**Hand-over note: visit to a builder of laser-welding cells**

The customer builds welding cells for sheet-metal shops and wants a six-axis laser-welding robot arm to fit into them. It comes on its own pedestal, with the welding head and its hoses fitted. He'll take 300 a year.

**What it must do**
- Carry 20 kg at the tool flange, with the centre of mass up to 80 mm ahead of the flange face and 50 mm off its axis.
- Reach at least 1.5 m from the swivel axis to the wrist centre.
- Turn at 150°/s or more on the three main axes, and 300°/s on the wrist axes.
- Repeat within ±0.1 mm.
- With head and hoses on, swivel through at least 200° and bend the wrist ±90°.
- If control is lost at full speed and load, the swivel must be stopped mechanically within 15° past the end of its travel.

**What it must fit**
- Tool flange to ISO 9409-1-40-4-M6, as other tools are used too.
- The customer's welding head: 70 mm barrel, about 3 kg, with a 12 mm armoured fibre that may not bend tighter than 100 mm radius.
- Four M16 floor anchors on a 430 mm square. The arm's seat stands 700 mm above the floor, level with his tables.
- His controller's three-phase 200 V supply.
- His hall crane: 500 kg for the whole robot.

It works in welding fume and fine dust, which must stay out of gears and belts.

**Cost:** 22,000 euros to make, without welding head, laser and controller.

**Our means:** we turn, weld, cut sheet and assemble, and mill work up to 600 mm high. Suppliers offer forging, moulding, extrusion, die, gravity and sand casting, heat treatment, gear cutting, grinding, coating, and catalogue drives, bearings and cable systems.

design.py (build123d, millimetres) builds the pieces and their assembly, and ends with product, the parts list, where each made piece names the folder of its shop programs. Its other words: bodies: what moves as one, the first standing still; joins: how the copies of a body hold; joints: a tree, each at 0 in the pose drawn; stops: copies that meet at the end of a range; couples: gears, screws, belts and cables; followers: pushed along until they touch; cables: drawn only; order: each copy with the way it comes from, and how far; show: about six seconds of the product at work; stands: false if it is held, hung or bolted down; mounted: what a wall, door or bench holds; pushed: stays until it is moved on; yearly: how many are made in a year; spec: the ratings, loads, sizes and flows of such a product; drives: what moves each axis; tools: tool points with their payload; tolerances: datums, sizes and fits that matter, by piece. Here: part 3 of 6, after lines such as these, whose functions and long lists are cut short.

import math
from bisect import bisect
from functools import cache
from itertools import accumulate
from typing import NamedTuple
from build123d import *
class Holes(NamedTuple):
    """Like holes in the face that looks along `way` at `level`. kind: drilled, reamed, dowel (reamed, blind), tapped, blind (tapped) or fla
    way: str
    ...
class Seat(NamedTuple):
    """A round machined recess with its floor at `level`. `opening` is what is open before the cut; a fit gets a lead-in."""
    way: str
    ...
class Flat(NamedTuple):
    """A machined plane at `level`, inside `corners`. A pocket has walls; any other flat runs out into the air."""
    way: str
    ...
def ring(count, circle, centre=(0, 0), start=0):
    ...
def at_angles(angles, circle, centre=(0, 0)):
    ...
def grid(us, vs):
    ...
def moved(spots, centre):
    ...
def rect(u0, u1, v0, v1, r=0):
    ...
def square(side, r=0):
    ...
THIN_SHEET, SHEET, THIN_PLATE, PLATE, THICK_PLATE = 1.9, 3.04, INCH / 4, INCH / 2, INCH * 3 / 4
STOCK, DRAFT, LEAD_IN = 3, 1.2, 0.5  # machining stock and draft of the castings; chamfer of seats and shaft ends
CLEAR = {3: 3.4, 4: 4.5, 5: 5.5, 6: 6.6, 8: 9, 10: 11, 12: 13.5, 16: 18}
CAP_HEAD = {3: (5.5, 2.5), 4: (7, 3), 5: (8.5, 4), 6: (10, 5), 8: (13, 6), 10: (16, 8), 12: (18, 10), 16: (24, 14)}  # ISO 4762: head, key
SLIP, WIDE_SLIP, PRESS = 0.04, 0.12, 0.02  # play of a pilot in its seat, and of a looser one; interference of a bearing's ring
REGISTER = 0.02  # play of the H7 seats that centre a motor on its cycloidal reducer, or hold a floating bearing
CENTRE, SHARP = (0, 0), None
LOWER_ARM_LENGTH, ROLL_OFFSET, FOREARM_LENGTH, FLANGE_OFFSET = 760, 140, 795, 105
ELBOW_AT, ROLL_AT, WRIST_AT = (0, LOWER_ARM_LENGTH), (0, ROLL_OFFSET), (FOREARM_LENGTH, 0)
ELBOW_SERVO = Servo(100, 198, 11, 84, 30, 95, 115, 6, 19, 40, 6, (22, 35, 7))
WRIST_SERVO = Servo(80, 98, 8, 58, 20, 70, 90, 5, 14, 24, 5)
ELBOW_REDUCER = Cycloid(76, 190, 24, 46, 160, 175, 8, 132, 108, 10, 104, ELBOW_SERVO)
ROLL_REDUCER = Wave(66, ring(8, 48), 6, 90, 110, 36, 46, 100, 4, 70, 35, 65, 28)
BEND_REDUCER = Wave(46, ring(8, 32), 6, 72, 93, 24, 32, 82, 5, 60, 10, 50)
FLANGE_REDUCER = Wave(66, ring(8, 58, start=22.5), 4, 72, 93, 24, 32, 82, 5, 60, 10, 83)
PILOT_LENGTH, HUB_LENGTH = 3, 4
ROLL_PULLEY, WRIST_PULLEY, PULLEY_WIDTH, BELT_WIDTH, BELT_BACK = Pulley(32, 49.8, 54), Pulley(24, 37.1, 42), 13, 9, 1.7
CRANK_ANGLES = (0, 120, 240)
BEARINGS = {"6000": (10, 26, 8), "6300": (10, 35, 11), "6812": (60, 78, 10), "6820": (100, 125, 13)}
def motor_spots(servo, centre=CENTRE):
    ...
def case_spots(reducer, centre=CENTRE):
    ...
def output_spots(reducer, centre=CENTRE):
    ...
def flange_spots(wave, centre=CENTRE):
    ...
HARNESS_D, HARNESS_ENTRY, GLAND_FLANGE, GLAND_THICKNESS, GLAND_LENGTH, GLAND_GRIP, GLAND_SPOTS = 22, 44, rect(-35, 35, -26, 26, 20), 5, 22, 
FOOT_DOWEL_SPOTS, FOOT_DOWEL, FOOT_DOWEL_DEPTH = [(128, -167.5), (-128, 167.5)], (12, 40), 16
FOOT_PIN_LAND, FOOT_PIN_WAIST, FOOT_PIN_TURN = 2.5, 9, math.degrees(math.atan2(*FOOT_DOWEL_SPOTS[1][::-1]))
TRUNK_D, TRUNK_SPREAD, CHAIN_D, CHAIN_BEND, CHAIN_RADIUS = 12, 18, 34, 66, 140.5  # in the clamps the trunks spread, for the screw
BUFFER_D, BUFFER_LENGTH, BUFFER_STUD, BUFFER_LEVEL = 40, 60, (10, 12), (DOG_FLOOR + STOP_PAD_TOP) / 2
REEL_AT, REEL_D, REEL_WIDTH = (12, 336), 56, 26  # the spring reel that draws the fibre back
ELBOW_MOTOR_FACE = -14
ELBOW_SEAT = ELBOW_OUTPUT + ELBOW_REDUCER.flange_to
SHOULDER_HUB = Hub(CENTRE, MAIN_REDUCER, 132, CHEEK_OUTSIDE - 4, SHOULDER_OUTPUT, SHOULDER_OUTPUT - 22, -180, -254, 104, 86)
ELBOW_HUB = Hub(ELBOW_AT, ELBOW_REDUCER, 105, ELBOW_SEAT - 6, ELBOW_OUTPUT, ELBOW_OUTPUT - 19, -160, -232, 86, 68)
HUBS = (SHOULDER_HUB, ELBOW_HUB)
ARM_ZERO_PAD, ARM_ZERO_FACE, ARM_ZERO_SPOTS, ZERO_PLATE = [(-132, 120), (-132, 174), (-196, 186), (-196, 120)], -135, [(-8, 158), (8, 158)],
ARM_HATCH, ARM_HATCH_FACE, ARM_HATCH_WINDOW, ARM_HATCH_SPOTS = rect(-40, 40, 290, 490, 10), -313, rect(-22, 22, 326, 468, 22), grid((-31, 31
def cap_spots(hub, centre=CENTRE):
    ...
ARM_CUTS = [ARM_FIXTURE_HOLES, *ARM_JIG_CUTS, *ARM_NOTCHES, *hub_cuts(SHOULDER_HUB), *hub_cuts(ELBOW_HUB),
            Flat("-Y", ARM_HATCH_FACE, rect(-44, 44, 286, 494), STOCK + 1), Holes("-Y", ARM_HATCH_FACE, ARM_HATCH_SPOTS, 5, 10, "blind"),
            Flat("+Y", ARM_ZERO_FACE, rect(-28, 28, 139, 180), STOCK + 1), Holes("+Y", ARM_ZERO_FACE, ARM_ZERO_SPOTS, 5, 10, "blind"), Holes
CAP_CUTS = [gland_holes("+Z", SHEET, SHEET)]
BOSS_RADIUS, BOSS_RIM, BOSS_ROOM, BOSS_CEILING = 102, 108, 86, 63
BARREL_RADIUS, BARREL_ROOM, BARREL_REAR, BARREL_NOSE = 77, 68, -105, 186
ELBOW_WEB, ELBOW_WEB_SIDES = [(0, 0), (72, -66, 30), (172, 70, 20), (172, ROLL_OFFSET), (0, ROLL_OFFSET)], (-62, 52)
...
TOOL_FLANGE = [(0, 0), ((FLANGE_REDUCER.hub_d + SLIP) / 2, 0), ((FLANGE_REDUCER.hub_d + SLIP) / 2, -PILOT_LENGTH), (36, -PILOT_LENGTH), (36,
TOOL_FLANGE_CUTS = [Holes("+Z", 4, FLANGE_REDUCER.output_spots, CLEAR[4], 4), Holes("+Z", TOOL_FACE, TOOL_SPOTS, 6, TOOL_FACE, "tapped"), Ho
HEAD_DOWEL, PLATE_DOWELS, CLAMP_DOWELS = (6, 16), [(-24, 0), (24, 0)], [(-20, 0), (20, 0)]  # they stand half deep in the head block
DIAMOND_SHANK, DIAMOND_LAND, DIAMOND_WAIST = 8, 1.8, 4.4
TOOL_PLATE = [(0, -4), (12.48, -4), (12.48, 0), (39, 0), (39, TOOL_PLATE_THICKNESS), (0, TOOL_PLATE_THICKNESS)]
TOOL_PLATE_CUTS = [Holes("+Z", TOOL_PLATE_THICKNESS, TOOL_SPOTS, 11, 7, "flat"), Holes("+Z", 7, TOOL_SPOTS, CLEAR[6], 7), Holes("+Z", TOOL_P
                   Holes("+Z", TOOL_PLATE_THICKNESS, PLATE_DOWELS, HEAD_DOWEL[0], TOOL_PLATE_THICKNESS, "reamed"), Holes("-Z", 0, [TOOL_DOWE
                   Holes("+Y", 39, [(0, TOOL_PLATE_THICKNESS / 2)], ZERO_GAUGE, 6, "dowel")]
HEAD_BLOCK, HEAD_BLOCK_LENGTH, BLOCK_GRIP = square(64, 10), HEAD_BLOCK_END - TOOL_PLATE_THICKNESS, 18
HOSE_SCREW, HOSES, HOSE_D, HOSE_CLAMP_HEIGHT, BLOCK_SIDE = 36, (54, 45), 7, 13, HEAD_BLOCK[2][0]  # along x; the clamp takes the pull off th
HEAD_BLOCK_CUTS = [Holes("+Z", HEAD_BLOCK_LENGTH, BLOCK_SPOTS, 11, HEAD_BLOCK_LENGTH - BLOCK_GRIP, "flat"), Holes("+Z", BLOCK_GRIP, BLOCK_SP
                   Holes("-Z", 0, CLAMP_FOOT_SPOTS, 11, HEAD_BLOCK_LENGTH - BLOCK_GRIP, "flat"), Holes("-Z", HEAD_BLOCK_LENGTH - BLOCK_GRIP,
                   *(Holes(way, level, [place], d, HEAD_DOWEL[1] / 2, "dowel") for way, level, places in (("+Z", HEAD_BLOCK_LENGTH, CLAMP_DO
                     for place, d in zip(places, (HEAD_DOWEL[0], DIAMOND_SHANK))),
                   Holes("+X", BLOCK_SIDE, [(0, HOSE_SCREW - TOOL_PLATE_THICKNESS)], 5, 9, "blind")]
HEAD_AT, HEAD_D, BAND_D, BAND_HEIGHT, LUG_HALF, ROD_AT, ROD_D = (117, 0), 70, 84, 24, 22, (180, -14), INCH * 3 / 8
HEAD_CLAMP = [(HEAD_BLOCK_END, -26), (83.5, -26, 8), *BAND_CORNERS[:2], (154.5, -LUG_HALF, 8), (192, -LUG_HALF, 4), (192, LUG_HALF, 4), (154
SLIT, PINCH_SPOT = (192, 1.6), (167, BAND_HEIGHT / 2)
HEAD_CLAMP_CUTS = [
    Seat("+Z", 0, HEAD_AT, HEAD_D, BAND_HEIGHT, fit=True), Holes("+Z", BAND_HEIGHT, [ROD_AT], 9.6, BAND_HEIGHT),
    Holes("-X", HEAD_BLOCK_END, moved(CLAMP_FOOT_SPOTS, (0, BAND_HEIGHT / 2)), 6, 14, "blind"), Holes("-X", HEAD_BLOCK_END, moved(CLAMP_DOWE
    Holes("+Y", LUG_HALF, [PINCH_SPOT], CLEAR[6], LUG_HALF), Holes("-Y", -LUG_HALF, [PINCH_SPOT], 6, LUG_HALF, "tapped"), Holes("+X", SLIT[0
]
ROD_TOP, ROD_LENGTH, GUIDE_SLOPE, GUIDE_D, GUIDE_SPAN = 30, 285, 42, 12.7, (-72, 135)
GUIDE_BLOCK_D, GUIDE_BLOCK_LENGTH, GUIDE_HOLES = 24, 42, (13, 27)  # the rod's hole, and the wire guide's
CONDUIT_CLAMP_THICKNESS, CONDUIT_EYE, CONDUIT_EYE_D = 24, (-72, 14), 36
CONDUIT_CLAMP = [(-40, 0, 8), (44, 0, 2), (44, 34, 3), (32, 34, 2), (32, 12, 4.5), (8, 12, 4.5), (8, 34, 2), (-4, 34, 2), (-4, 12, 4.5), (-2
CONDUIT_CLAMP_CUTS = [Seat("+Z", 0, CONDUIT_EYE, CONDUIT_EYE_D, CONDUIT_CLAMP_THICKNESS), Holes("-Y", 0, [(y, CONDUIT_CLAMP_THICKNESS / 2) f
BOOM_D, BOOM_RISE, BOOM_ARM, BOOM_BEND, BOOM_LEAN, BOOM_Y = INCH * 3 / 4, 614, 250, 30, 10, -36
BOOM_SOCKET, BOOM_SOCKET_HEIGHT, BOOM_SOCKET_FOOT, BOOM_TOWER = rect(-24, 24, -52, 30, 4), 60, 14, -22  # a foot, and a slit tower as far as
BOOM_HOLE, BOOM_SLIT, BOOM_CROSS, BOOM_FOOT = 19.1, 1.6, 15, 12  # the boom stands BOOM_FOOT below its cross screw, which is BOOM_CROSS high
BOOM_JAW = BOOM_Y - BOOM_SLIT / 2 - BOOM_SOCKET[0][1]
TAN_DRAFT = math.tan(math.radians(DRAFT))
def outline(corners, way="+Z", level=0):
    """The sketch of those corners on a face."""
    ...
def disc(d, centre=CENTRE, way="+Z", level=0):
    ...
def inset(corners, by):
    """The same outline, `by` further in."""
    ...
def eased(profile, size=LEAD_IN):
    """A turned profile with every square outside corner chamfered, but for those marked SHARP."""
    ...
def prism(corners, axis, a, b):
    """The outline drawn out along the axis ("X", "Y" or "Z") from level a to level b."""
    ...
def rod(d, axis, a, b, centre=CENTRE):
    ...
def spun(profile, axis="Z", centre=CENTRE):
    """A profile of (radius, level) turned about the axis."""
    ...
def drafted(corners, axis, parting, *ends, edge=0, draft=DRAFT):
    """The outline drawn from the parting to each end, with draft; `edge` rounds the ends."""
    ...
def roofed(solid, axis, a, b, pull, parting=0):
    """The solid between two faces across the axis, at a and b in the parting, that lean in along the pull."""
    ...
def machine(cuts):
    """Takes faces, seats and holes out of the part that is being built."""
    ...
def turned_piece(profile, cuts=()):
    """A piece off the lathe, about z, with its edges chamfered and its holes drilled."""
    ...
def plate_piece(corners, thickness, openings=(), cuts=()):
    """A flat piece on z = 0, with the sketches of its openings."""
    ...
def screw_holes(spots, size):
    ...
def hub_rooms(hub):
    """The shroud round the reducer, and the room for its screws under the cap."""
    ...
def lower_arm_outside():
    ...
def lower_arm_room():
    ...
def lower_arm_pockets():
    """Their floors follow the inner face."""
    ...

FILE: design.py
def make_lower_arm():
    with BuildPart() as arm:
        add(lower_arm_outside())
        add(lower_arm_room(), mode=Mode.SUBTRACT)
        add(lower_arm_pockets(), mode=Mode.SUBTRACT)
        add([hub_rooms(hub)[0] for hub in HUBS], mode=Mode.SUBTRACT)
        machine(ARM_CUTS)
    return arm.part


def hub_cap(hub):
    with BuildPart() as cap:
        Cylinder(hub.cap_radius - 2, SHEET, align=(Align.CENTER, Align.CENTER, Align.MIN))
        for hole in (disc(HARNESS_ENTRY), *screw_holes(cap_spots(hub), 5)):
            extrude(hole, SHEET, mode=Mode.SUBTRACT)
        machine(CAP_CUTS)
    return cap.part


def make_shoulder_cap():
    return hub_cap(SHOULDER_HUB)


def make_elbow_cap():
    return hub_cap(ELBOW_HUB)


def bolt_ring_sizes(hub):
    """Outside, bore and holes."""
    unit = hub.reducer
    return 2 * hub.opening - 9, unit.output_circle - 30, [Holes("+Z", THIN_PLATE, output_spots(unit), CLEAR[unit.output_screw], THIN_PLATE)]


def bolt_ring(outside, bore, holes, thickness=THIN_PLATE):
    """Spreads the output bolts' force over the aluminium."""
    with BuildPart() as washer:
        extrude(disc(outside), thickness)
        extrude(disc(bore), thickness, mode=Mode.SUBTRACT)
        machine(holes)
    return washer.part


def make_shoulder_bolt_ring():
    return bolt_ring(*bolt_ring_sizes(SHOULDER_HUB))


def make_elbow_bolt_ring():
    return bolt_ring(*bolt_ring_sizes(ELBOW_HUB))


def make_zero_plate():
    return plate_piece(ZERO_PLATE, THIN_SHEET, screw_holes(ARM_ZERO_SPOTS, 5))


def make_harness_hatch():
    return plate_piece(inset(ARM_HATCH, 1), THIN_SHEET, screw_holes(ARM_HATCH_SPOTS, 5))


# ================================================================ Elbow housing: parted through the roll axis
@cache
def elbow_outside():
    seat, rim, rear, nose = ELBOW_SEAT - STOCK, BOSS_RIM + STOCK, BARREL_REAR - 2 * STOCK, BARREL_NOSE + 5
    with BuildPart() as housing:
        add(roofed(rod(2 * BARREL_RADIUS, "X", rear - 2, nose + 1, ROLL_AT), "X", rear + 0.5, nose, "Y"))
        add(drafted(ELBOW_WEB, "Y", 0, *ELBOW_WEB_SIDES, edge=14))
        fillet(housing.edges(Select.NEW), 12)
        add(spun([(0, seat), (BOSS_RADIUS + seat * TAN_DRAFT, seat), (BOSS_RADIUS, 0), (BOSS_RADIUS - rim * TAN_DRAFT, rim), (0, rim)], "Y"))
        fillet(housing.edges(Select.NEW), 10)
        add(drafted(TOP_PAD, "Y", 0, -TOP_PAD_HALF, TOP_PAD_HALF, edge=2))
        fillet(housing.edges(Select.NEW), 4)
        add(drafted(WEB_POCKET, "Y", ELBOW_WEB_SIDES[1] + 1, ELBOW_WEB_SIDES[1] - WEB_POCKET_DEPTH, draft=10), mode=Mode.SUBTRACT)
        add(drafted(GEAR_BOX, "Y", 0, GEAR_BOX_SIDE + STOCK))
        add(drafted(inset(CABLE_BOX, -3), "Y", 0, CABLE_BOX_FACE - STOCK))
        add([drafted(corners, "Y", 60, height) for corners, height in (*NOSE_LUGS, *BARREL_PADS, BOSS_RIB)])
        add(spun(NOSE_BOSS, "Y", NOSE_PLUG))
        add(drafted(BARREL_LUG, "Y", 0, 10, -10))
        add(drafted(LIFT_PAD, "Y", 0, LIFT_PAD_END, edge=2))
    return housing.part


@cache
def elbow_room():
    """Barrel, gear box, web, cable box and motor boss are one hollow, through which the harness runs."""
    rear, shoulder, nose = (d / 2 - STOCK for d in (CASE_BORE, FLANGE_BORE, BEARINGS["6820"][1]))
    room_d, room_wall = ELBOW_ROOM
    spigot_floor, spigot, pilot = ELBOW_SEAT + ELBOW_SPIGOT - STOCK, ELBOW_REDUCER.spigot / 2 - STOCK, ELBOW_SERVO.pilot / 2 - STOCK
    with BuildPart() as boss:
        add(rod(2 * BOSS_ROOM, "Y", ELBOW_MOTOR_FACE + STOCK, BOSS_RIM + 8))
        add(prism(rect(-100, 100, BOSS_CEILING, 100), "Y", -20, 120), mode=Mode.SUBTRACT)
        add(spun([(0, ELBOW_SEAT - 8), (spigot, ELBOW_SEAT - 8), (spigot, spigot_floor), (room_d / 2, spigot_floor), (room_d / 2, ELBOW_MOTOR_FACE - room_wall),
                  (pilot, ELBOW_MOTOR_FACE - room_wall), (pilot, 0), (0, 0)], "Y"))
    with BuildPart() as room:
        add(spun([(0, BARREL_REAR - 12), (rear, BARREL_REAR - 12), (rear, ROLL_SEAT - STOCK), (shoulder, ROLL_SEAT - STOCK), (shoulder, 20), (BARREL_ROOM, 40, 6),
                  (BARREL_ROOM, 152, 6), (nose, 162), (nose, BARREL_NOSE + 10), (0, BARREL_NOSE + 10)], "X", ROLL_AT))
        add(prism(rect(0, GEAR_BOX_SIDE - GEAR_BOX_WALL, 95, 185, 8), "X", BARREL_REAR - 12, ROLL_SEAT + STOCK))
        add(prism([(100, -6, 6), (156, 72, 8), (156, 110), (62, 110), (62, 84, 6), (100, 50, 20)], "Y", ELBOW_WEB_SIDES[0] + 10, ELBOW_WEB_SIDES[1] - 13))
        add(boss.part)
        add(prism(rect(2, 38, 10, 46, 12), "X", 60, 110))
        add(prism(rect(-66, -30, 10, 80, 12), "Z", 40, 110))
        add(rod(CABLE_BOX_WAY, "Y", CABLE_BOX_FACE - 8, -40, CABLE_BOX_MIDDLE))
        add(drafted(inset(CABLE_BOX, CABLE_BOX_WALL - 2), "Y", -40, CABLE_BOX_FACE + CABLE_BOX_FRONT, edge=3))
    return room.part


def make_elbow_housing():
    with BuildPart() as housing:
        add(elbow_outside())
        add(elbow_room(), mode=Mode.SUBTRACT)
        machine(ELBOW_CUTS)
    return housing.part


def cast_cover(outside, room, cuts):
    with BuildPart() as cover:
        add(outside)
        add(room, mode=Mode.SUBTRACT)
        machine(cuts)
    return cover.part


def motor_cover_casting():
    """The outside, and the room with the motor's window."""
    return spun(MOTOR_COVER), spun(MOTOR_COVER_ROOM).fuse(drafted(inset(MOTOR_COVER_WINDOW, -0.5), "Z", 44, 24, draft=2))


def make_elbow_motor_cover():
    return cast_cover(*motor_cover_casting(), MOTOR_COVER_CUTS)


def make_elbow_motor_seal():
    """Follows the motor's outline, whose corners are cut away for its screws."""
    half, relief = ELBOW_SERVO.side / 2 - 1, CAP_HEAD[ELBOW_SERVO.screw][0] / 2 + 1.5
    corner = ELBOW_SERVO.circle / 2 * math.sqrt(0.5) - relief
    quarter = [(half, -corner), (half, corner), (corner, corner, relief)]
    motor = [(u * x - v * y, u * y + v * x, *r) for x, y in ((1, 0), (0, 1), (-1, 0), (0, -1)) for u, v, *r in quarter]
    return plate_piece(inset(MOTOR_COVER_WINDOW, -MOTOR_SEAL_LAP), MOTOR_SEAL_THICKNESS, [outline(inset(motor, MOTOR_SEAL_GRIP))])


def make_lead_seal():
    """Grips each lead at its outer end, and flares inwards; its rim is 0.3 over size."""
    with BuildPart() as seal:
        add(rod(LEAD_HOLE_D + 0.3, "Z", -LEAD_SEAL_DEPTH, 0))
        for v, d, flare in LEAD_SEAL_HOLES:
            add(spun([(0, -LEAD_SEAL_DEPTH), (d / 2 + flare, -LEAD_SEAL_DEPTH), (d / 2, -LEAD_SEAL_LIP), (d / 2, 0), (0, 0)], "Z", (0, v)), mode=Mode.SUBTRACT)
    return seal.part


def dish(corners, depth, spots, edge):
    """The outside of a cover that is open at z = 0, and its room, with a boss at each screw."""
    boss = [(0, -STOCK - 1), (COVER_BOSS, -STOCK - 1), (COVER_BOSS + 0.8, depth - 20), (COVER_BOSS + 3, depth - 16), (COVER_BOSS + 3.4, depth), (0, depth)]
    with BuildPart() as room:
        add(drafted(inset(corners, COVER_WALL), "Z", -STOCK - 0.5, depth - COVER_WALL, edge=edge - COVER_WALL + 1, draft=2))
        add([spun(boss, "Z", spot) for spot in spots], mode=Mode.SUBTRACT)
    return drafted(corners, "Z", -STOCK, depth, edge=edge, draft=2), room.part


def rear_cover_casting():
    outside, room = dish(REAR_COVER, REAR_COVER_DEPTH, REAR_COVER_SPOTS, 8)
    return outside.fuse(spun([(0, -STOCK), (13, -STOCK), (11.5, REAR_COVER_DEPTH - 2, 7), (0, REAR_COVER_DEPTH - 2)], "Z", REAR_COVER_EAR)), room


def make_rear_cover():
    return cast_cover(*rear_cover_casting(), REAR_COVER_CUTS)


def make_cable_box_lid():
    return plate_piece(inset(CABLE_BOX, 1), SHEET, [disc(HARNESS_ENTRY, CABLE_BOX_MIDDLE), *screw_holes(CABLE_BOX_SPOTS, 5)], LID_CUTS)


def make_roll_gear_case():
    return plate_piece(GEAR_CASE, GEAR_CASE_LENGTH, cuts=GEAR_CASE_CUTS)


def guide_tube_profile():
    outside, bore, length = GUIDE_TUBE
    land, rest = outside / 2 + PRESS, outside / 2 - 0.2
    return [(bore / 2, 0), (land, 0), (land, GUIDE_LAND), (rest, GUIDE_LAND + 1), (rest, length), (bore / 2, length)]


def make_cable_guide():
    """Keeps the wrist leads off the fast hollow shaft."""
    return turned_piece(guide_tube_profile())


def make_roll_tube():
    return turned_piece(ROLL_TUBE, ROLL_TUBE_CUTS)


def make_roll_tube_guard():
    return turned_piece(TUBE_GUARD)


def make_roll_seal_cap():
    return turned_piece(SEAL_CAP, SEAL_CAP_CUTS)


# ================================================================ Forearm: parted level, through the roll and bend axes
def neck_section(x, rib, high, wide, thick):
    """A cross of four ribs; the neck's bolts lie in the flutes between them."""
    quarter = [(wide, 0), (wide - 1.5 * thick * TAN_DRAFT, thick, 7), (rib + 0.6, thick, 7), (rib - 0.6, high, 7)]
    upper = quarter + [(-u, v, *r) for u, v, *r in reversed(quarter)]
    return outline(upper + [(u, -v, *r) for u, v, *r in reversed(upper[1:-1])], "+X", x).outer_wire()


@cache
def forearm_outside():
    face, back, side = NECK_FACE - PILOT_LENGTH - 4, NECK_FACE + NECK_FLANGE + 1.5, FORE_SIDE + STOCK + 0.5
    end = FOREARM_LENGTH + FORE_HALF
    with BuildPart() as forearm:
        add(roofed(prism(FORE_PROFILE, "Y", -side - 1, side + 1), "Y", -side, side, "Z"))
        add(Solid.make_loft([neck_section(*row) for row in NECK_ROWS]))
        fillet(forearm.edges(Select.NEW), 8)
        for reach in (FORE_HALF + 1, -FORE_HALF - 1):
            add(drafted(inset(rect(FORK_FROM, end + 40, -FORK_GAP, FORK_GAP, 18), -abs(reach) * TAN_DRAFT), "Z", reach, 0), mode=Mode.SUBTRACT)
        add(roofed(rod(NECK_FLANGE_D, "X", face - 1, back + 1), "X", face, back, "Z"))
        fillet(forearm.edges(Select.NEW), NECK_FILLET)
    return forearm.part


@cache
def forearm_room():
    """The motors' room with its side windows, and the neck's bore."""
    inner = FORE_SIDE - FORE_WALL
    high = FORE_HALF - FORE_WALL + 1
    with BuildPart() as room:
        add(prism([(FORE_FROM + FORE_WALL + 2, -high, high - 1), (FORK_FROM - FORE_WALL, -high, 8), (FORK_FROM - FORE_WALL, high, 8), (FORE_FROM + FORE_WALL + 2, high, high - 1)], "Y", -inner, inner))
        fillet(room.edges().filter_by_position(Axis.Y, -inner - 1, -inner + 1) + room.edges().filter_by_position(Axis.Y, inner - 1, inner + 1), 7)
        add(rod(NECK_BORE, "X", NECK_FACE - 12, FORE_FROM + 30))
        for motor, window, out in zip((BEND_MOTOR_AT, FLANGE_MOTOR_AT), LEAD_WINDOWS, (-1, 1)):
            add(prism(moved(MOTOR_WINDOW, motor), "Y", 0, out * (FORE_SIDE + 6)))
            add(prism(window, "Y", 0, -out * (FORE_SIDE + 6)))
    return room.part, rod(66, "Y", -FORE_SIDE - 6, FORE_SIDE + 6, WRIST_AT)


def make_forearm():
    with BuildPart() as forearm:
        add(forearm_outside())
        add(forearm_room(), mode=Mode.SUBTRACT)
        machine(FOREARM_CUTS)
        add(rod(NECK_FLANGE_D + 8, "X", NECK_FACE - PILOT_LENGTH, NECK_FACE) - rod(NECK_PILOT, "X", NECK_FACE - PILOT_LENGTH, NECK_FACE), mode=Mode.SUBTRACT)
        add([rod(NECK_RELIEF[0], "X", NECK_FACE + NECK_FLANGE, NECK_FACE + NECK_FLANGE + NECK_RELIEF[1], spot) for spot in NECK_RELIEF_SPOTS], mode=Mode.SUBTRACT)
    return forearm.part

def belt_cover_casting():
    return dish(FORE_PROFILE, BELT_COVER_DEPTH, COVER_SPOTS, 7)


def make_belt_cover():
    return cast_cover(*belt_cover_casting(), BELT_COVER_CUTS)


def plate_slots():
    long, wide = PLATE_SLOT
    return [moved(rect(-long / 2, long / 2, -wide / 2, wide / 2, wide / 2), spot) for spot in PLATE_SPOTS]


def make_motor_plate():
    """Slides on its slots to tension the belt."""
    return plate_piece(MOTOR_PLATE, THIN_PLATE, map(outline, plate_slots()), MOTOR_PLATE_CUTS)


# ================================================================ Wrist
@cache
def wrist_casting():
    side, nose = WRIST_HALF + STOCK, WRIST_NOSE + STOCK + 1
    with BuildPart() as wrist:
        add(roofed(rod(2 * WRIST_RADIUS, "Y", -side - 1, side + 1), "Y", -side, side, "Z"))
        add(roofed(rod(2 * NOSE_RADIUS, "X", 0, nose + 1), "X", -10, nose, "Z"))
        fillet(wrist.edges(Select.NEW), 3)
        add(drafted(WRIST_FACET, "Z", 0, WRIST_FACET_TOP, -WRIST_FACET_TOP, edge=5))
        fillet(wrist.edges(Select.NEW), 3)
    return wrist.part


def wrist_room():
    """The cored bores for the cross shaft and the flange's input shaft."""
    return rod(TRUNNION_PILOT - 2 * STOCK, "Y", BEND_OUTPUT + WRIST_WEB + STOCK, WRIST_HALF + 8).fuse(rod(BEARINGS["6300"][1] - 2 * STOCK, "X", 0, WRIST_NOSE + 8))


def make_wrist_body():
    with BuildPart() as wrist:
        add(wrist_casting())
        add(wrist_room(), mode=Mode.SUBTRACT)
        machine(WRIST_CUTS)
    return wrist.part


def make_bend_bolt_ring():
    return bolt_ring(*BEND_RING, SHEET)


def make_wrist_trunnion():
    return turned_piece(TRUNNION, TRUNNION_CUTS)


def circlip_groove(shoulder):
    d, width = CIRCLIP_GROOVE
    return spun(rect(d / 2, SHAFT_D, shoulder + CIRCLIP_LEVEL, shoulder + CIRCLIP_LEVEL + width))


def make_cross_shaft():
    with BuildPart() as shaft:
        add(turned_piece(CROSS_SHAFT, CROSS_SHAFT_CUTS))
        add(circlip_groove(PULLEY_FROM), mode=Mode.SUBTRACT)
    return shaft.part


def make_bearing_spacer():
    return turned_piece(SPACER)


def make_tool_flange():
    return turned_piece(TOOL_FLANGE, TOOL_FLANGE_CUTS)


# ================================================================ Head holder and dress pack
def make_tool_plate():
    return turned_piece(TOOL_PLATE, TOOL_PLATE_CUTS)


def make_head_block():
    return plate_piece(HEAD_BLOCK, HEAD_BLOCK_LENGTH, cuts=HEAD_BLOCK_CUTS)


def make_head_clamp():
    """A slit band that one screw draws shut round the head; its lug carries the wire guide's rod."""
    end, width = SLIT
    return plate_piece(HEAD_CLAMP, BAND_HEIGHT, [outline(rect(HEAD_AT[0], end + 1, -width / 2, width / 2))], HEAD_CLAMP_CUTS)


def make_guide_rod():
    return turned_piece(rect(0, ROD_D / 2, 0, ROD_LENGTH))


def make_conduit_clamp():
    return plate_piece(CONDUIT_CLAMP, CONDUIT_CLAMP_THICKNESS, cuts=CONDUIT_CLAMP_CUTS)


GUIDE_TURN = Pos(0, 0, GUIDE_HOLES[1]) * Rot(0, 0, -GUIDE_SLOPE) * Rot(0, 90, 0)
GUIDE_BLOCK_CUTS = [Holes("+Y", GUIDE_BLOCK_D / 2, [(0, GUIDE_HOLES[0])], 9.6, GUIDE_BLOCK_D), Holes("-Z", 0, [CENTRE], 5, 10, "tapped"), Holes("+Z", GUIDE_BLOCK_LENGTH, [CENTRE], 5, 10, "tapped")]


def make_guide_block():
    with BuildPart() as block:
        add(turned_piece(rect(0, GUIDE_BLOCK_D / 2, 0, GUIDE_BLOCK_LENGTH), GUIDE_BLOCK_CUTS))
        add(GUIDE_TURN * rod(GUIDE_D + 0.1, "Z", -30, 30), mode=Mode.SUBTRACT)
    return block.part


def behind_boom(height, by):
    return (height - BOOM_CROSS) * math.tan(math.radians(BOOM_LEAN)) - by, height


BOOM_TURN, BOOM_PINCH_SPOTS, BOOM_SLIT_REACH = Pos(0, BOOM_Y, BOOM_CROSS) * Rot(0, BOOM_LEAN, 0), [behind_boom(height, 15) for height in (22, 50)], 6
BOOM_SOCKET_CUTS = [Flat("+Z", BOOM_SOCKET_FOOT, rect(-26, 26, BOOM_TOWER, 32), BOOM_SOCKET_HEIGHT - BOOM_SOCKET_FOOT), Holes("+Z", BOOM_SOCKET_FOOT, CLAMP_SPOTS, CLEAR[6], BOOM_SOCKET_FOOT),
                    Holes("-Y", BOOM_SOCKET[0][1], [(0, BOOM_CROSS), *BOOM_PINCH_SPOTS], CLEAR[6], BOOM_JAW),
                    Holes("-Y", BOOM_Y + BOOM_SLIT / 2, BOOM_PINCH_SPOTS, 6, BOOM_TOWER - BOOM_Y - BOOM_SLIT / 2, "tapped")]


def make_boom_socket():
    """Two screws draw its slit shut round the boom; the cross screw only keeps a slackened boom from falling out."""
    with BuildPart() as socket:
        add(plate_piece(BOOM_SOCKET, BOOM_SOCKET_HEIGHT, cuts=BOOM_SOCKET_CUTS))
        add(BOOM_TURN * rod(BOOM_HOLE, "Z", -20, BOOM_SOCKET_HEIGHT), mode=Mode.SUBTRACT)
        slit = [behind_boom(height, by) for height, by in ((0, 40), (0, BOOM_SLIT_REACH), (BOOM_SOCKET_HEIGHT, BOOM_SLIT_REACH), (BOOM_SOCKET_HEIGHT, 40))]
        add(prism(slit, "Y", BOOM_Y - BOOM_SLIT / 2, BOOM_Y + BOOM_SLIT / 2), mode=Mode.SUBTRACT)
    return socket.part


BOOM_CUTS = [Holes("+X", BOOM_ARM, [(0, BOOM_RISE)], 8, 16, "blind"), Holes("-Y", -BOOM_D / 2, [(0, BOOM_FOOT)], 6, BOOM_D, "tapped")]


def make_boom():
    """A bent rod, tapped at its tip for the balancer's screw, and across its foot for the screw that locks it."""
    with BuildPart() as boom:
        with BuildLine(Plane.XZ):
            FilletPolyline((0, 0), (0, BOOM_RISE), (BOOM_ARM, BOOM_RISE), radius=BOOM_BEND)
        sweep(disc(BOOM_D))
        machine(BOOM_CUTS)
    return boom.part


# ================================================================ Bought parts and units, to their catalogue sizes
def ring_piece(profile):
    with BuildPart() as piece:
        revolve(outline(profile, "+Y"), Axis.Z)
    return piece.part


def keyway(bore, key):
    """Keyway in a hub, towards +x, to DIN 6885; the thin hollow shaft takes a smaller key."""
    return rect(0, bore / 2 + key * 0.46, -key / 2, key / 2)


def hexagon(across, level):
    return outline(ring(6, across / math.cos(math.pi / 6)), "+Z", level)


@cache
def make_cap_screw(size, length):
    head, key = CAP_HEAD[size]
    r, tip = size / 2, min(0.12 * size, 0.6)
    with BuildPart() as screw:
        revolve(outline([(0, -length), (r - tip, -length), (r, tip - length), (r, 0), (head / 2, 0), (head / 2, 0.9 * size), (head / 2 - 0.1 * size, size), (0, size)], "+Y"), Axis.Z)
        extrude(hexagon(key, size), 0.55 * size, dir=(0, 0, -1), mode=Mode.SUBTRACT)
    return screw.part


@cache
def make_set_screw(size, length):
    r, tip = size / 2, min(0.12 * size, 0.6)
    with BuildPart() as screw:
        revolve(outline([(0, -length), (r - tip, -length), (r, tip - length), (r, 0), (0, 0)], "+Y"), Axis.Z)
        extrude(hexagon(size / 2, 0), size / 2, dir=(0, 0, -1), mode=Mode.SUBTRACT)
    return screw.part


@cache
def make_screw_plug(size, length, head, height):
    with BuildPart() as plug:
        revolve(outline(eased([(0, -length), (size / 2, -length), (size / 2, 0), (head / 2, 0), (head / 2, height), (0, height)]), "+Y"), Axis.Z)
        extrude(hexagon(size / 2, height), height, dir=(0, 0, -1), mode=Mode.SUBTRACT)
    return plug.part


def make_capped_port(thread, cap):
    return ring_piece([(0, -10), (thread / 2, -10), (thread / 2, 0), (cap / 2, 0), (cap / 2, 3), (cap / 2 - 3, 3), (cap / 2 - 3, 7), (cap / 2 - 1, 7), (cap / 2 - 1, cap / 2, 3), (0, cap / 2)])


EYEBOLTS = {12: (30, 54, 20), 16: (35, 63, 27)}  # DIN 580: eye and collar, outside, length of the thread


def make_eyebolt(size):
    eye, outside, length = EYEBOLTS[size]
    with BuildPart() as eyebolt:
        revolve(outline([(0, -length), (size / 2, -length), (size / 2, 0), (eye / 2, 0), (eye / 2, eye / 6), (0.3 * eye, eye / 3), (0, eye / 3)], "+Y"), Axis.Z)
        with Locations(Pos(0, 0, outside / 2 + 0.5) * Rot(90, 0, 0)):
            Torus((outside + eye) / 4, (outside - eye) / 4)
    return eyebolt.part


ANCHOR_ROD, ANCHOR_WASHER = 40, 3


@cache
def make_anchor_rod():
    """What stands above the floor."""
    return ring_piece(eased(rect(0, 8, 0, ANCHOR_ROD), 1))


@cache
def make_anchor_washer():
    return ring_piece(rect(8.5, 15, 0, ANCHOR_WASHER))


@cache
def make_anchor_nut():
    with BuildPart() as nut:
        extrude(hexagon(24, 0), 14.8)
        revolve(outline([(8, 0), (12, 0), (14, 1.5), (14, 13.3), (12, 14.8), (8, 14.8)], "+Y"), Axis.Z, mode=Mode.INTERSECT)
    return nut.part


TURRET_CLAMP_CUTS = [Holes("-Z", 0, [(CHAIN_RADIUS, 0)], 5, CHAIN_D, "tapped")]


def chain_end(cuts):
    """The chain's end bracket, which grips the trunks."""
    with BuildPart() as clamp:
        add(prism(rect(CHAIN_RADIUS - CHAIN_D / 2, CHAIN_RADIUS + CHAIN_D / 2, 0, CHAIN_D, 3), "Y", -8, 8))
        for r in (CHAIN_RADIUS - TRUNK_SPREAD / 2, CHAIN_RADIUS + TRUNK_SPREAD / 2):
            add(prism(moved(rect(-TRUNK_D / 2, TRUNK_D / 2, -TRUNK_D, TRUNK_D, TRUNK_D / 2), (r, CHAIN_D / 2)), "Y", -8, 8), mode=Mode.SUBTRACT)
        machine(cuts)
    return clamp.part


def make_trunk_clamp():
    return chain_end([Holes("+Z", CHAIN_D, [(CHAIN_RADIUS, 0)], CLEAR[5], CHAIN_D)])


def make_turret_trunk_clamp():
    return chain_end(TURRET_CLAMP_CUTS)


@cache
def make_stop_buffer():
    stud, length = BUFFER_STUD
    return ring_piece([(0, -length), (stud / 2, -length), (stud / 2, 0), (BUFFER_D / 2, 0, 3), (BUFFER_D / 2, BUFFER_LENGTH, 3), (0, BUFFER_LENGTH)])


EARTH_LUG, WASHER, BRACKET_SHEET = (1.7, 18), 2, 2  # the lug with its toothed washer: thickness, length
CLIP_TAB, CONDUIT_DROP, HARNESS_DROP = 2, 34, 19  # of the P-clips: from the screw to the middle of the loop
FIBRE_D, HOLDER_FOOT, HOLDER_AXIS = 12, 3, 17


def make_tie_bracket():
    with BuildPart() as bracket:
        add(prism([(-8, 0), (14, 0, 3), (14, -16), (14 - BRACKET_SHEET, -16), (14 - BRACKET_SHEET, -BRACKET_SHEET, 1), (-8, -BRACKET_SHEET)], "X", -44, 7))
        machine([Holes("+Z", 0, [CENTRE, (-34, 0)], CLEAR[5], BRACKET_SHEET)])
    return bracket.part


@cache
def make_earth_lug():
    thickness, length = EARTH_LUG
    with BuildPart() as lug:
        extrude(outline([(-5, -5, 5), (5, -5, 5), (5, 5, 3), (2.5, 7), (2.5, length), (-2.5, length), (-2.5, 7), (-5, 5, 3)]), thickness, dir=(0, 0, 1))
        add(rod(5, "Y", 9, length, (0, 3)))
        extrude(disc(5.3), thickness, mode=Mode.SUBTRACT)
    return lug.part


@cache
def make_harness_gland():
    """Two halves round a rubber insert, which flares inwards."""
    with BuildPart() as gland:
        extrude(outline(GLAND_FLANGE), GLAND_THICKNESS, dir=(0, 0, 1))
        revolve(outline([(0, -3), (HARNESS_ENTRY / 2 - 0.5, -3), (HARNESS_ENTRY / 2 - 0.5, 0), (20, 0), (20, GLAND_LENGTH, 5), (0, GLAND_LENGTH)], "+Y"), Axis.Z)
        revolve(outline([(0, -3), (HARNESS_D / 2 + 3, -3), (HARNESS_D / 2, GLAND_LENGTH - GLAND_GRIP), (HARNESS_D / 2, GLAND_LENGTH), (0, GLAND_LENGTH)], "+Y"), Axis.Z, mode=Mode.SUBTRACT)
        machine([Holes("+Z", GLAND_THICKNESS, GLAND_SPOTS, CLEAR[4], GLAND_THICKNESS)])
    return gland.part


@cache
def make_fibre_holder():
    """Its lid snaps shut over the fibre, which slides in the flared bore."""
    bore, top = FIBRE_D / 2 + 1, HOLDER_AXIS + 10.5
    with BuildPart() as holder:
        add(prism([(-10.5, 0, 4.5), (10.5, 0, 4.5), (10.5, top, 10), (-10.5, top, 10)], "X", -11, 11))
        add(spun([(0, -11), (bore + 1.5, -11), (bore, -9), (bore, 9), (bore + 1.5, 11), (0, 11)], "X", (0, HOLDER_AXIS)), mode=Mode.SUBTRACT)
        machine([Holes("+Z", top, [CENTRE], 11, top - HOLDER_FOOT, "flat"), Holes("+Z", HOLDER_FOOT, [CENTRE], CLEAR[6], HOLDER_FOOT)])
    return holder.part


def make_fibre_reel():
    """It stands on its hub."""
    bore, r = CLEAR[6] / 2, REEL_D / 2
    return ring_piece([(bore, 0), (14, 0), (14, 6), (r, 6, 3), (r, REEL_WIDTH, 5), (bore, REEL_WIDTH)])


def make_hose_clamp():
    return plate_piece(rect(HOSE_SCREW - 6, HOSES[0] + 6, 0, HOSE_CLAMP_HEIGHT, 1), 12, [disc(HOSE_D, (x, HOSE_CLAMP_HEIGHT / 2)) for x in HOSES],
                       [Holes("+Y", HOSE_CLAMP_HEIGHT, [(HOSE_SCREW, 6)], CLEAR[5], HOSE_CLAMP_HEIGHT)])


def clip_axis(d):
    return d / 2 + CLIP_TAB - 0.5


@cache
def make_p_clip(d, drop):
    with BuildPart() as clip:
        add([prism(rect(-7, 7, -drop, 7), "Z", 0, CLIP_TAB), rod(d + 2 * CLIP_TAB, "X", -7, 7, (-drop, clip_axis(d)))])
        add([rod(d, "X", -7, 7, (-drop, clip_axis(d))), rod(CLEAR[5], "Z", 0, CLIP_TAB)], mode=Mode.SUBTRACT)
        split(bisect_by=Plane.XY)
    return clip.part


@cache
def make_plate_washer():
    return ring_piece(rect(2.65, 7.5, 0, WASHER))


@cache
def make_motor_washer():
    return ring_piece(rect(2.15, 4.5, 0, ROLL_MOTOR_WASHER))


@cache
def make_dowel(d, length):
    return ring_piece(eased(rect(0, d / 2, 0, length), d / 10))


def locating_pin(seat, depth, d, length):
    """Its thicker shank is pressed `depth` into a reamed seat, and its head is d across."""
    shank, lead = (seat + PRESS) / 2, round(d / 10, 1)
    return ring_piece([(0, 0), (shank - lead, 0), (shank, lead), (shank, depth), (d / 2, depth), (d / 2, length - lead), (d / 2 - lead, length), (0, length)])


def relieved_pin(seat, depth, d, length, land, waist):
    """A locating pin whose head is relieved, but for two lands on the y axis."""
    with BuildPart() as pin:
        add(locating_pin(seat, depth, d, length))
        edge = math.sqrt(d * d - land * land) / 2
        relief = [(waist / 2, 0), (land / 2, edge), (d, d), (d, -d), (land / 2, -edge)]
        for turn in (0, 180):
            extrude(Rot(0, 0, turn) * outline(relief, "+Z", depth), length - depth, dir=(0, 0, 1), mode=Mode.SUBTRACT)
    return pin.part


@cache
def make_diamond_pin():
    return relieved_pin(DIAMOND_SHANK, HEAD_DOWEL[1] / 2, *HEAD_DOWEL, DIAMOND_LAND, DIAMOND_WAIST)


def make_foot_dowel():
    d, length = FOOT_DOWEL
    return locating_pin(d, FOOT_DOWEL_DEPTH, d - SLIP, length)


def make_foot_diamond_pin():
    d, length = FOOT_DOWEL
    return relieved_pin(d, FOOT_DOWEL_DEPTH, d - SLIP, length, FOOT_PIN_LAND, FOOT_PIN_WAIST)


def bearing_split(number):
    bore, outside, _ = BEARINGS[number]
    return (bore + 0.32 * (outside - bore)) / 2


@cache
def make_inner_ring(number):
    return ring_piece(rect(BEARINGS[number][0] / 2, bearing_split(number), 0, BEARINGS[number][2]))


@cache
def make_outer_ring(number):
    r, width = BEARINGS[number][1] / 2, BEARINGS[number][2]
    return ring_piece([(bearing_split(number) + 0.3, 0), (r - 0.3, 0), (r, 0.3), (r, width - 0.3), (r - 0.3, width), (bearing_split(number) + 0.3, width)])


def lip_seal(bore, outside, width):
    r, rim = bore / 2, outside / 2
    return [(r + 2, width), (rim, width), (rim, 0), (rim - 1.5, 0), (rim - 1.5, width - 1.5), (r + 3, width - 1.5), (r + 2, 1), (r - 0.9, 1.5), (r - 0.9, 2.5)]


def make_shaft_seal(bore, outside, width):
    """Open towards z = 0; its rubber rim is 0.3 over size."""
    return ring_piece(lip_seal(bore, outside + 0.3, width))


# ---- Servo motors
SEAL_FACE = PILOT_LENGTH - 1


class ServoInside(NamedTuple):
    end: float
    room: float
    journal: float
    bearing: float
    width: float
    stator: tuple
    front_bearing: float
    rear_bearing: float
    brake: tuple
    code_disc: float


def inside(servo):
    end, front = servo.cap_length - servo.length, SEAL_FACE - servo.seal[2] - 2 if servo.seal else -2
    return ServoInside(end, 0.44 * servo.side, servo.shaft_d / 2 + 1.5, 0.21 * servo.side, 0.1 * servo.side, (0.18 * end, 0.54 * end), front, 0.59 * end, (0.72 * end, 0.95 * end), end - 0.3 * servo.cap_length)


def servo_shaft_end(servo):
    return [Holes("+Z", servo.shaft_length, [CENTRE], 6, 21, "tapped")] if servo is not WRIST_SERVO else []


@cache
def make_servo_housing(servo):
    a, cap, hole = inside(servo), servo.cap_d / 2, inside(servo).journal + 1
    relief = CAP_HEAD[servo.screw][0] / 2 + 1.5
    corner = servo.circle / 2 * math.sqrt(0.5) - relief
    with BuildPart() as housing:
        extrude(outline(square(servo.side, servo.side * 0.1)), servo.flange, dir=(0, 0, -1))
        extrude(outline(square(servo.side - 2, 3), "+Z", -servo.flange), -a.end - servo.flange, dir=(0, 0, -1))
        for turn in range(0, 360, 90):
            extrude(Rot(0, 0, turn) * outline(rect(corner, servo.side, corner, servo.side, relief), "+Z", -servo.flange), servo.length, dir=(0, 0, -1), mode=Mode.SUBTRACT)
        for level in (a.rear_bearing, a.brake[1]):  # the seams of the end shields
            add(prism(square(servo.side + 2), "Z", level - 1, level) - prism(square(servo.side - 4), "Z", level - 1, level), mode=Mode.SUBTRACT)
        add(drafted(square(servo.cap_d, servo.cap_d / 3), "Z", a.end, -servo.length, edge=4))
        extrude(outline(rect(-servo.side / 2 + 1, -cap + 6, -servo.side / 7, servo.side / 7, 2), "+Z", a.end), servo.cap_length * 0.7, dir=(0, 0, -1))  # keyed sockets for power, brake and encoder
        revolve(outline([(0, 0), (servo.pilot / 2, 0), (servo.pilot / 2, PILOT_LENGTH - LEAD_IN), (servo.pilot / 2 - LEAD_IN, PILOT_LENGTH), (0, PILOT_LENGTH)], "+Y"), Axis.Z)
        revolve(outline([(0, PILOT_LENGTH), (hole, PILOT_LENGTH), (hole, a.front_bearing), (a.bearing, a.front_bearing), (a.bearing, a.front_bearing - a.width), (a.room, a.front_bearing - a.width),
                         (a.room, a.rear_bearing), (a.bearing, a.rear_bearing), (a.bearing, a.rear_bearing - a.width), (a.room, a.rear_bearing - a.width),
                         (a.room, a.end + 3), (cap - 4, a.end + 3), (cap - 4, 3 - servo.length), (0, 3 - servo.length)], "+Y"), Axis.Z, mode=Mode.SUBTRACT)
        machine([Holes("+Z", 0, motor_spots(servo), CLEAR[servo.screw], servo.flange)])
        if servo.seal:
            _, outside, width = servo.seal
            add(rod(outside, "Z", SEAL_FACE - width, PILOT_LENGTH), mode=Mode.SUBTRACT)
    return housing.part


@cache
def make_servo_seal(servo):
    return ring_piece(lip_seal(*servo.seal))


@cache
def make_servo_stator(servo):
    a = inside(servo)
    (front, rear), bore, head = a.stator, 0.6 * a.room, -0.035 * a.end
    return ring_piece([(bore, front), (bore + 2, front), (bore + 2, front + head, 2), (a.room - 3, front + head, 2), (a.room - 3, front), (a.room, front), (a.room, rear), (a.room - 3, rear),
                       (a.room - 3, rear - head, 2), (bore + 2, rear - head, 2), (bore + 2, rear), (bore, rear)])


@cache
def make_servo_rotor(servo):
    """Shaft with its key, magnets, the brake's friction disc and the encoder's code disc."""
    a, r = inside(servo), servo.shaft_d / 2
    magnets, friction, code = 0.6 * a.room - 0.6, 0.75 * a.room, servo.cap_d / 2 - 9
    with BuildPart() as rotor:
        revolve(outline([(0, servo.shaft_length), (r - LEAD_IN, servo.shaft_length), (r, servo.shaft_length - LEAD_IN), (r, PILOT_LENGTH), (a.journal, PILOT_LENGTH), (a.journal, a.stator[0]), (magnets, a.stator[0]), (magnets, a.stator[1]),
                         (a.journal, a.stator[1]), (a.journal, a.brake[0] - 3), (friction, a.brake[0] - 3), (friction, a.brake[0] - 6), (r, a.brake[0] - 6), (r, a.code_disc), (code, a.code_disc), (code, a.code_disc - 1), (0, a.code_disc - 1)], "+Y"), Axis.Z)
        extrude(outline(rect(0, r + 0.4 * servo.key, -servo.key / 2, servo.key / 2), "+Z", 5), servo.shaft_length - 6, dir=(0, 0, 1))
        machine(servo_shaft_end(servo))
    return rotor.part


@cache
def make_servo_bearing(servo):
    a = inside(servo)
    return ring_piece(rect(a.journal + 0.03, a.bearing, 0, a.width, 0.5))


@cache
def make_servo_brake(servo):
    """Coil body, armature and pressure plate, round the friction disc."""
    a = inside(servo)
    (front, rear), hole, gap = a.brake, a.journal + 2, 0.75 * a.room + 1
    return ring_piece([(hole, front), (a.room, front), (a.room, rear), (hole, rear), (hole, front - 6.3), (gap, front - 6.3), (gap, front - 2.7), (hole, front - 2.7)])


@cache
def make_servo_encoder(servo):
    """The encoder's board, with its read head and counter chips."""
    level = inside(servo).code_disc - 5
    with BuildPart() as board:
        extrude(disc(servo.cap_d - 8, level=level), 1.6, dir=(0, 0, -1))
        extrude(outline(rect(servo.cap_d / 2 - 18, servo.cap_d / 2 - 9, -5, 5), "+Z", level), 3, dir=(0, 0, 1))
        for spot in ring(3, servo.cap_d / 2.2):
            extrude(outline(moved(square(9), spot), "+Z", level - 1.6), 1.5, dir=(0, 0, -1))
    return board.part


# ---- Cycloidal reducers
class CycloidInside(NamedTuple):
    race: float
    pins: float
    bearing: float
    gap: tuple
    crank_circle: float
    crank_d: float
    pinion_d: float
    planet: tuple


def works(reducer):
    r = reducer.carrier_d / 2
    return CycloidInside(reducer.spigot / 2 - 6, r + 4, 0.18 * reducer.length, (0.37 * reducer.length, 0.72 * reducer.length), 1.08 * r, 0.26 * r, 0.27 * r, (8, 16))


def carrier_holes(reducer):
    return [Holes("-Z", 0, output_spots(reducer), reducer.output_screw, 2 * reducer.output_screw - 2, "blind")]


def o_ring_level(reducer):
    return reducer.flange_to + 10


@cache
def make_cycloid_case(reducer):
    a, r, end, groove = works(reducer), reducer.spigot / 2, reducer.length - 4, o_ring_level(reducer)
    with BuildPart() as case:
        revolve(outline([(a.race, 4), (r, 4), (r, reducer.flange_from), (reducer.flange_d / 2, reducer.flange_from), (reducer.flange_d / 2, reducer.flange_to), (r, reducer.flange_to),
                         (r, groove - 1.4), (r - 1.6, groove - 1.4), (r - 1.6, groove + 1.4), (r, groove + 1.4), (r, end - 1), (r - 1, end), (a.race, end), (a.race, a.gap[1]), (a.pins, a.gap[1]), (a.pins, a.gap[0]), (a.race, a.gap[0])], "+Y"), Axis.Z)
        add([rod(5, "Z", *a.gap, spot) for spot in ring(24, 2 * a.pins)])
        machine([Holes("+Z", reducer.flange_to, case_spots(reducer), CLEAR[reducer.case_screw], reducer.flange_to - reducer.flange_from)])
    return case.part


@cache
def make_cycloid_carrier(reducer):
    a = works(reducer)
    with BuildPart() as carrier:
        revolve(outline(eased(rect(24, reducer.carrier_d / 2, 0, reducer.length - 2)), "+Y"), Axis.Z)
        add(rod(reducer.carrier_d + 2, "Z", *a.gap), mode=Mode.SUBTRACT)
        add([rod(0.2 * reducer.carrier_d, "Z", *a.gap, spot) for spot in ring(3, 0.66 * reducer.carrier_d, start=60)])
        for spot in at_angles(CRANK_ANGLES, a.crank_circle):
            add([rod(a.crank_d, "Z", 0, reducer.length, spot), rod(a.crank_circle - a.pinion_d + 1, "Z", 0, a.planet[1] + 1, spot)], mode=Mode.SUBTRACT)
        machine(carrier_holes(reducer))
    return carrier.part


@cache
def make_cycloid_disc(reducer):
    a = works(reducer)
    lobes = [at_angles([k * 360 / 92], 2 * (a.pins - 5 + 1.6 * math.cos(k * math.pi / 2)))[0] for k in range(92)]
    with BuildPart() as wheel:
        extrude(Face(Wire([Edge.make_spline([Vector(*p) for p in lobes], periodic=True)])), (a.gap[1] - a.gap[0]) / 2 - 1, dir=(0, 0, 1))
        for hole in (disc(48), *(disc(a.crank_d + 8, spot) for spot in at_angles(CRANK_ANGLES, a.crank_circle)), *(disc(0.2 * reducer.carrier_d + 5, spot) for spot in ring(3, 0.66 * reducer.carrier_d, start=60))):
            extrude(hole, reducer.length, mode=Mode.SUBTRACT)
    return wheel.part


@cache
def make_cycloid_crank(reducer):
    """Crankshaft with its planet gear."""
    a = works(reducer)
    r, planet = a.crank_d / 2, (a.crank_circle - a.pinion_d) / 2 - 0.3
    return ring_piece([(0, a.planet[0]), (planet, a.planet[0]), (planet, a.planet[1]), (r, a.planet[1]), (r, a.gap[0] + 0.5), (r + 4, a.gap[0] + 0.5), (r + 4, a.gap[1] - 0.5), (r, a.gap[1] - 0.5), (r, reducer.length - 3), (0, reducer.length - 3)])


@cache
def make_cycloid_bearing(reducer):
    a = works(reducer)
    return ring_piece(rect(reducer.carrier_d / 2 + 0.03, a.race, 0, a.bearing, 1))


@cache
def make_cycloid_seal(reducer, width=7):
    """Its lip points inwards, at the grease."""
    return ring_piece([(r, width - z) for r, z in lip_seal(reducer.carrier_d, 2 * works(reducer).race, width)])


@cache
def make_cycloid_o_ring(reducer):
    with BuildPart() as o_ring:
        Torus(reducer.spigot / 2 - 0.6, 1)
    return o_ring.part


@cache
def make_input_gear(reducer):
    """Comes with the reducer, bored and keyed for the motor."""
    a, servo = works(reducer), reducer.servo
    floor, end, r = reducer.motor - servo.shaft_length, reducer.motor - PILOT_LENGTH - 1, servo.shaft_d / 2
    with BuildPart() as gear:
        revolve(outline([(3.3, a.planet[0]), (a.pinion_d / 2, a.planet[0]), (a.pinion_d / 2, a.planet[1] + 4), (a.pinion_d / 2 - 2, a.planet[1] + 8), (a.pinion_d / 2 - 2, floor - 14), (r + 8, floor - 6), (r + 8, end), (r, end), (r, floor), (3.3, floor)], "+Y"), Axis.Z)
        add(prism(keyway(servo.shaft_d, servo.key), "Z", floor, end), mode=Mode.SUBTRACT)
    return gear.part


# ---- Strain wave reducers
WAVE_HUB, WAVE_ROLLERS = 12, (13, 21)
SHAFT_SEAT = {ROLL_REDUCER.shaft_end: PULLEY_WIDTH, BEND_REDUCER.shaft_end: PULLEY_WIDTH, FLANGE_REDUCER.shaft_end: 29}


def wave_holes(wave):
    return [Holes("-Z", 0, wave.output_spots, wave.output_screw, WAVE_HUB - 0.5, "tapped")]


def make_wave_case(wave):
    cup, body, hub, hole, end = wave.spigot / 2 - 5, wave.body_d / 2, wave.hub_d / 2 + 0.2, wave.shaft_d / 2 + 2.05, wave.flange_to + HUB_LENGTH
    with BuildPart() as case:
        revolve(outline([(hub, HUB_LENGTH), (body - LEAD_IN, HUB_LENGTH), (body, HUB_LENGTH + LEAD_IN), (body, wave.flange_from), (wave.flange_d / 2, wave.flange_from, 1), (wave.flange_d / 2, wave.flange_to), (wave.spigot / 2, wave.flange_to),
                         (wave.spigot / 2, end), (hole, end), (hole, wave.flange_to), (cup + 0.3, wave.flange_to), (cup + 0.3, WAVE_ROLLERS[1]), (body - 2.5, WAVE_ROLLERS[1]), (body - 2.5, WAVE_ROLLERS[0]), (hub, WAVE_ROLLERS[0])], "+Y"), Axis.Z)
        machine([Holes("+Z", wave.flange_to, flange_spots(wave), CLEAR[wave.flange_screw], wave.flange_to - wave.flange_from)])
    return case.part


def make_wave_rollers(wave):
    return ring_piece(rect(wave.spigot / 2 - 4.97, wave.body_d / 2 - 2.5, *WAVE_ROLLERS))


def make_wave_flexspline(wave):
    """The output hub and the thin toothed cup."""
    cup, hub, hole = wave.spigot / 2 - 5, wave.hub_d / 2, wave.bore / 2
    with BuildPart() as flexspline:
        revolve(outline([(hole, 0), (hub - LEAD_IN, 0), (hub, LEAD_IN), (hub, WAVE_HUB + 0.5), (cup - 3, WAVE_HUB + 0.5), (cup - 3, WAVE_HUB + 1.2), (cup, WAVE_HUB + 1.2), (cup, wave.flange_to - 1), (cup - 1, wave.flange_to - 1),
                         (cup - 1, WAVE_HUB + 3), (hole, WAVE_HUB + 3)], "+Y"), Axis.Z)
        machine(wave_holes(wave))
    return flexspline.part

def make_wave_generator(wave):
    cam, r, hole, shoulder = wave.spigot / 2 - 6.3, wave.shaft_d / 2, wave.bore / 2, wave.shaft_end - SHAFT_SEAT[wave.shaft_end]
    with BuildPart() as generator:
        revolve(outline([(hole, wave.flange_to - 10), (cam, wave.flange_to - 10), (cam, wave.flange_to - 2), (r + 2, wave.flange_to - 2), (r + 2, shoulder), (r, shoulder), (r, wave.shaft_end - LEAD_IN), (r - LEAD_IN, wave.shaft_end), (hole, wave.shaft_end)], "+Y"), Axis.Z)
        if wave.bore:
            add(prism(rect(r - ROLL_KEY / 2, ROLL_KEY_TOP, -ROLL_KEY / 2, ROLL_KEY / 2), "Z", shoulder, shoulder + KEY_LENGTH))
        elif wave is BEND_REDUCER:
            machine([keyseat(shoulder + PULLEY_KEY)])
            add(circlip_groove(shoulder), mode=Mode.SUBTRACT)
        else:
            machine([keyseat(FLANGE_OUTPUT - MITRE_KEY)])
    return generator.part


# ---- Pulleys, belts and mitre gears
def pulley_thread(size, bore, level=PULLEY_WIDTH / 2, thread=4):
    return [Holes("+X", size.d / 2, [(0, level)], thread, size.d / 2 - bore / 2 + 0.5, "tapped")]


MOTOR_PULLEY_CUTS, ROLL_MOTOR_PULLEY_CUTS = (pulley_thread(size, WRIST_SERVO.shaft_d) for size in (WRIST_PULLEY, ROLL_PULLEY))
ROLL_PULLEY_CUTS = pulley_thread(ROLL_PULLEY, ROLL_REDUCER.shaft_d, thread=ROLL_PULLEY_SCREW)
WRIST_PULLEY_CUTS = [*pulley_thread(WRIST_PULLEY, SHAFT_D + KEY, PULLEY_KEY), Seat("+Z", CIRCLIP_LEVEL, CENTRE, CIRCLIP_ROOM, PULLEY_WIDTH - CIRCLIP_LEVEL)]


def toothed_pulley(size, bore, key, flanges, cuts=()):
    """With one flange, the belt slides on over its outer end."""
    rim = (PULLEY_WIDTH - BELT_WIDTH - 1) / 2
    with BuildPart() as pulley:
        extrude(disc(size.d), PULLEY_WIDTH)
        add([rod(3.2, "Z", rim, PULLEY_WIDTH, spot) for spot in ring(size.teeth, size.d - 1.2)], mode=Mode.SUBTRACT)
        add([rod(size.flange, "Z", level, level + rim) for level in (0, PULLEY_WIDTH - rim)[:flanges]])
        extrude(disc(bore), PULLEY_WIDTH, mode=Mode.SUBTRACT)
        add(prism(keyway(bore, key), "Z", 0, PULLEY_WIDTH), mode=Mode.SUBTRACT)
        machine(cuts)
    return pulley.part


@cache
def make_motor_pulley():
    return toothed_pulley(WRIST_PULLEY, WRIST_SERVO.shaft_d, WRIST_SERVO.key, 2, MOTOR_PULLEY_CUTS)


@cache
def make_wrist_pulley():
    return toothed_pulley(WRIST_PULLEY, SHAFT_D, KEY, 1, WRIST_PULLEY_CUTS)


def make_roll_motor_pulley():
    return toothed_pulley(ROLL_PULLEY, WRIST_SERVO.shaft_d, WRIST_SERVO.key, 1, ROLL_MOTOR_PULLEY_CUTS)


def make_roll_pulley():
    """Slides onto the keyed hollow shaft as far as its shoulder, so that no press loads the reducer's bearings; a set screw on the key holds it."""
    return toothed_pulley(ROLL_PULLEY, ROLL_REDUCER.shaft_d + REGISTER, ROLL_KEY, 2, ROLL_PULLEY_CUTS)


def make_belt(size, start, end):
    # Drawn without its teeth
    with BuildPart() as belt:
        with BuildSketch(Plane.XY.offset((PULLEY_WIDTH - BELT_WIDTH) / 2)):
            with Locations(((start[0] + end[0]) / 2, 0)):
                SlotCenterToCenter(end[0] - start[0], size.d + 2 * BELT_BACK)
                SlotCenterToCenter(end[0] - start[0], size.d, mode=Mode.SUBTRACT)
        extrude(amount=BELT_WIDTH)
    return belt.part


@cache
def make_key():
    with BuildPart() as key:
        extrude(outline(keyseat(0).corners, "+X", KEY_FLOOR), KEY, dir=(1, 0, 0))
    return key.part


@cache
def make_circlip():
    """Its gap looks away from the keyway."""
    with BuildPart() as circlip:
        extrude(disc(12.6, (0.3, 0)), CIRCLIP)
        extrude(outline(rect(-8.1, 0, -3.6, 3.6, 1.5)), CIRCLIP, dir=(0, 0, 1))
        for opening in (disc(CIRCLIP_GROOVE[0]), outline(rect(-9, 0, -0.5, 0.5)), *(disc(1.5, spot) for spot in grid((-6.4,), (-2, 2)))):
            extrude(opening, CIRCLIP, dir=(0, 0, 1), mode=Mode.SUBTRACT)
    return circlip.part


MITRE_THREAD = [Holes("+X", MITRE_HUB / 2, [(0, MITRE_KEY)], 4, MITRE_HUB / 2 - KEY_FLOOR - KEY + 0.2, "tapped")]
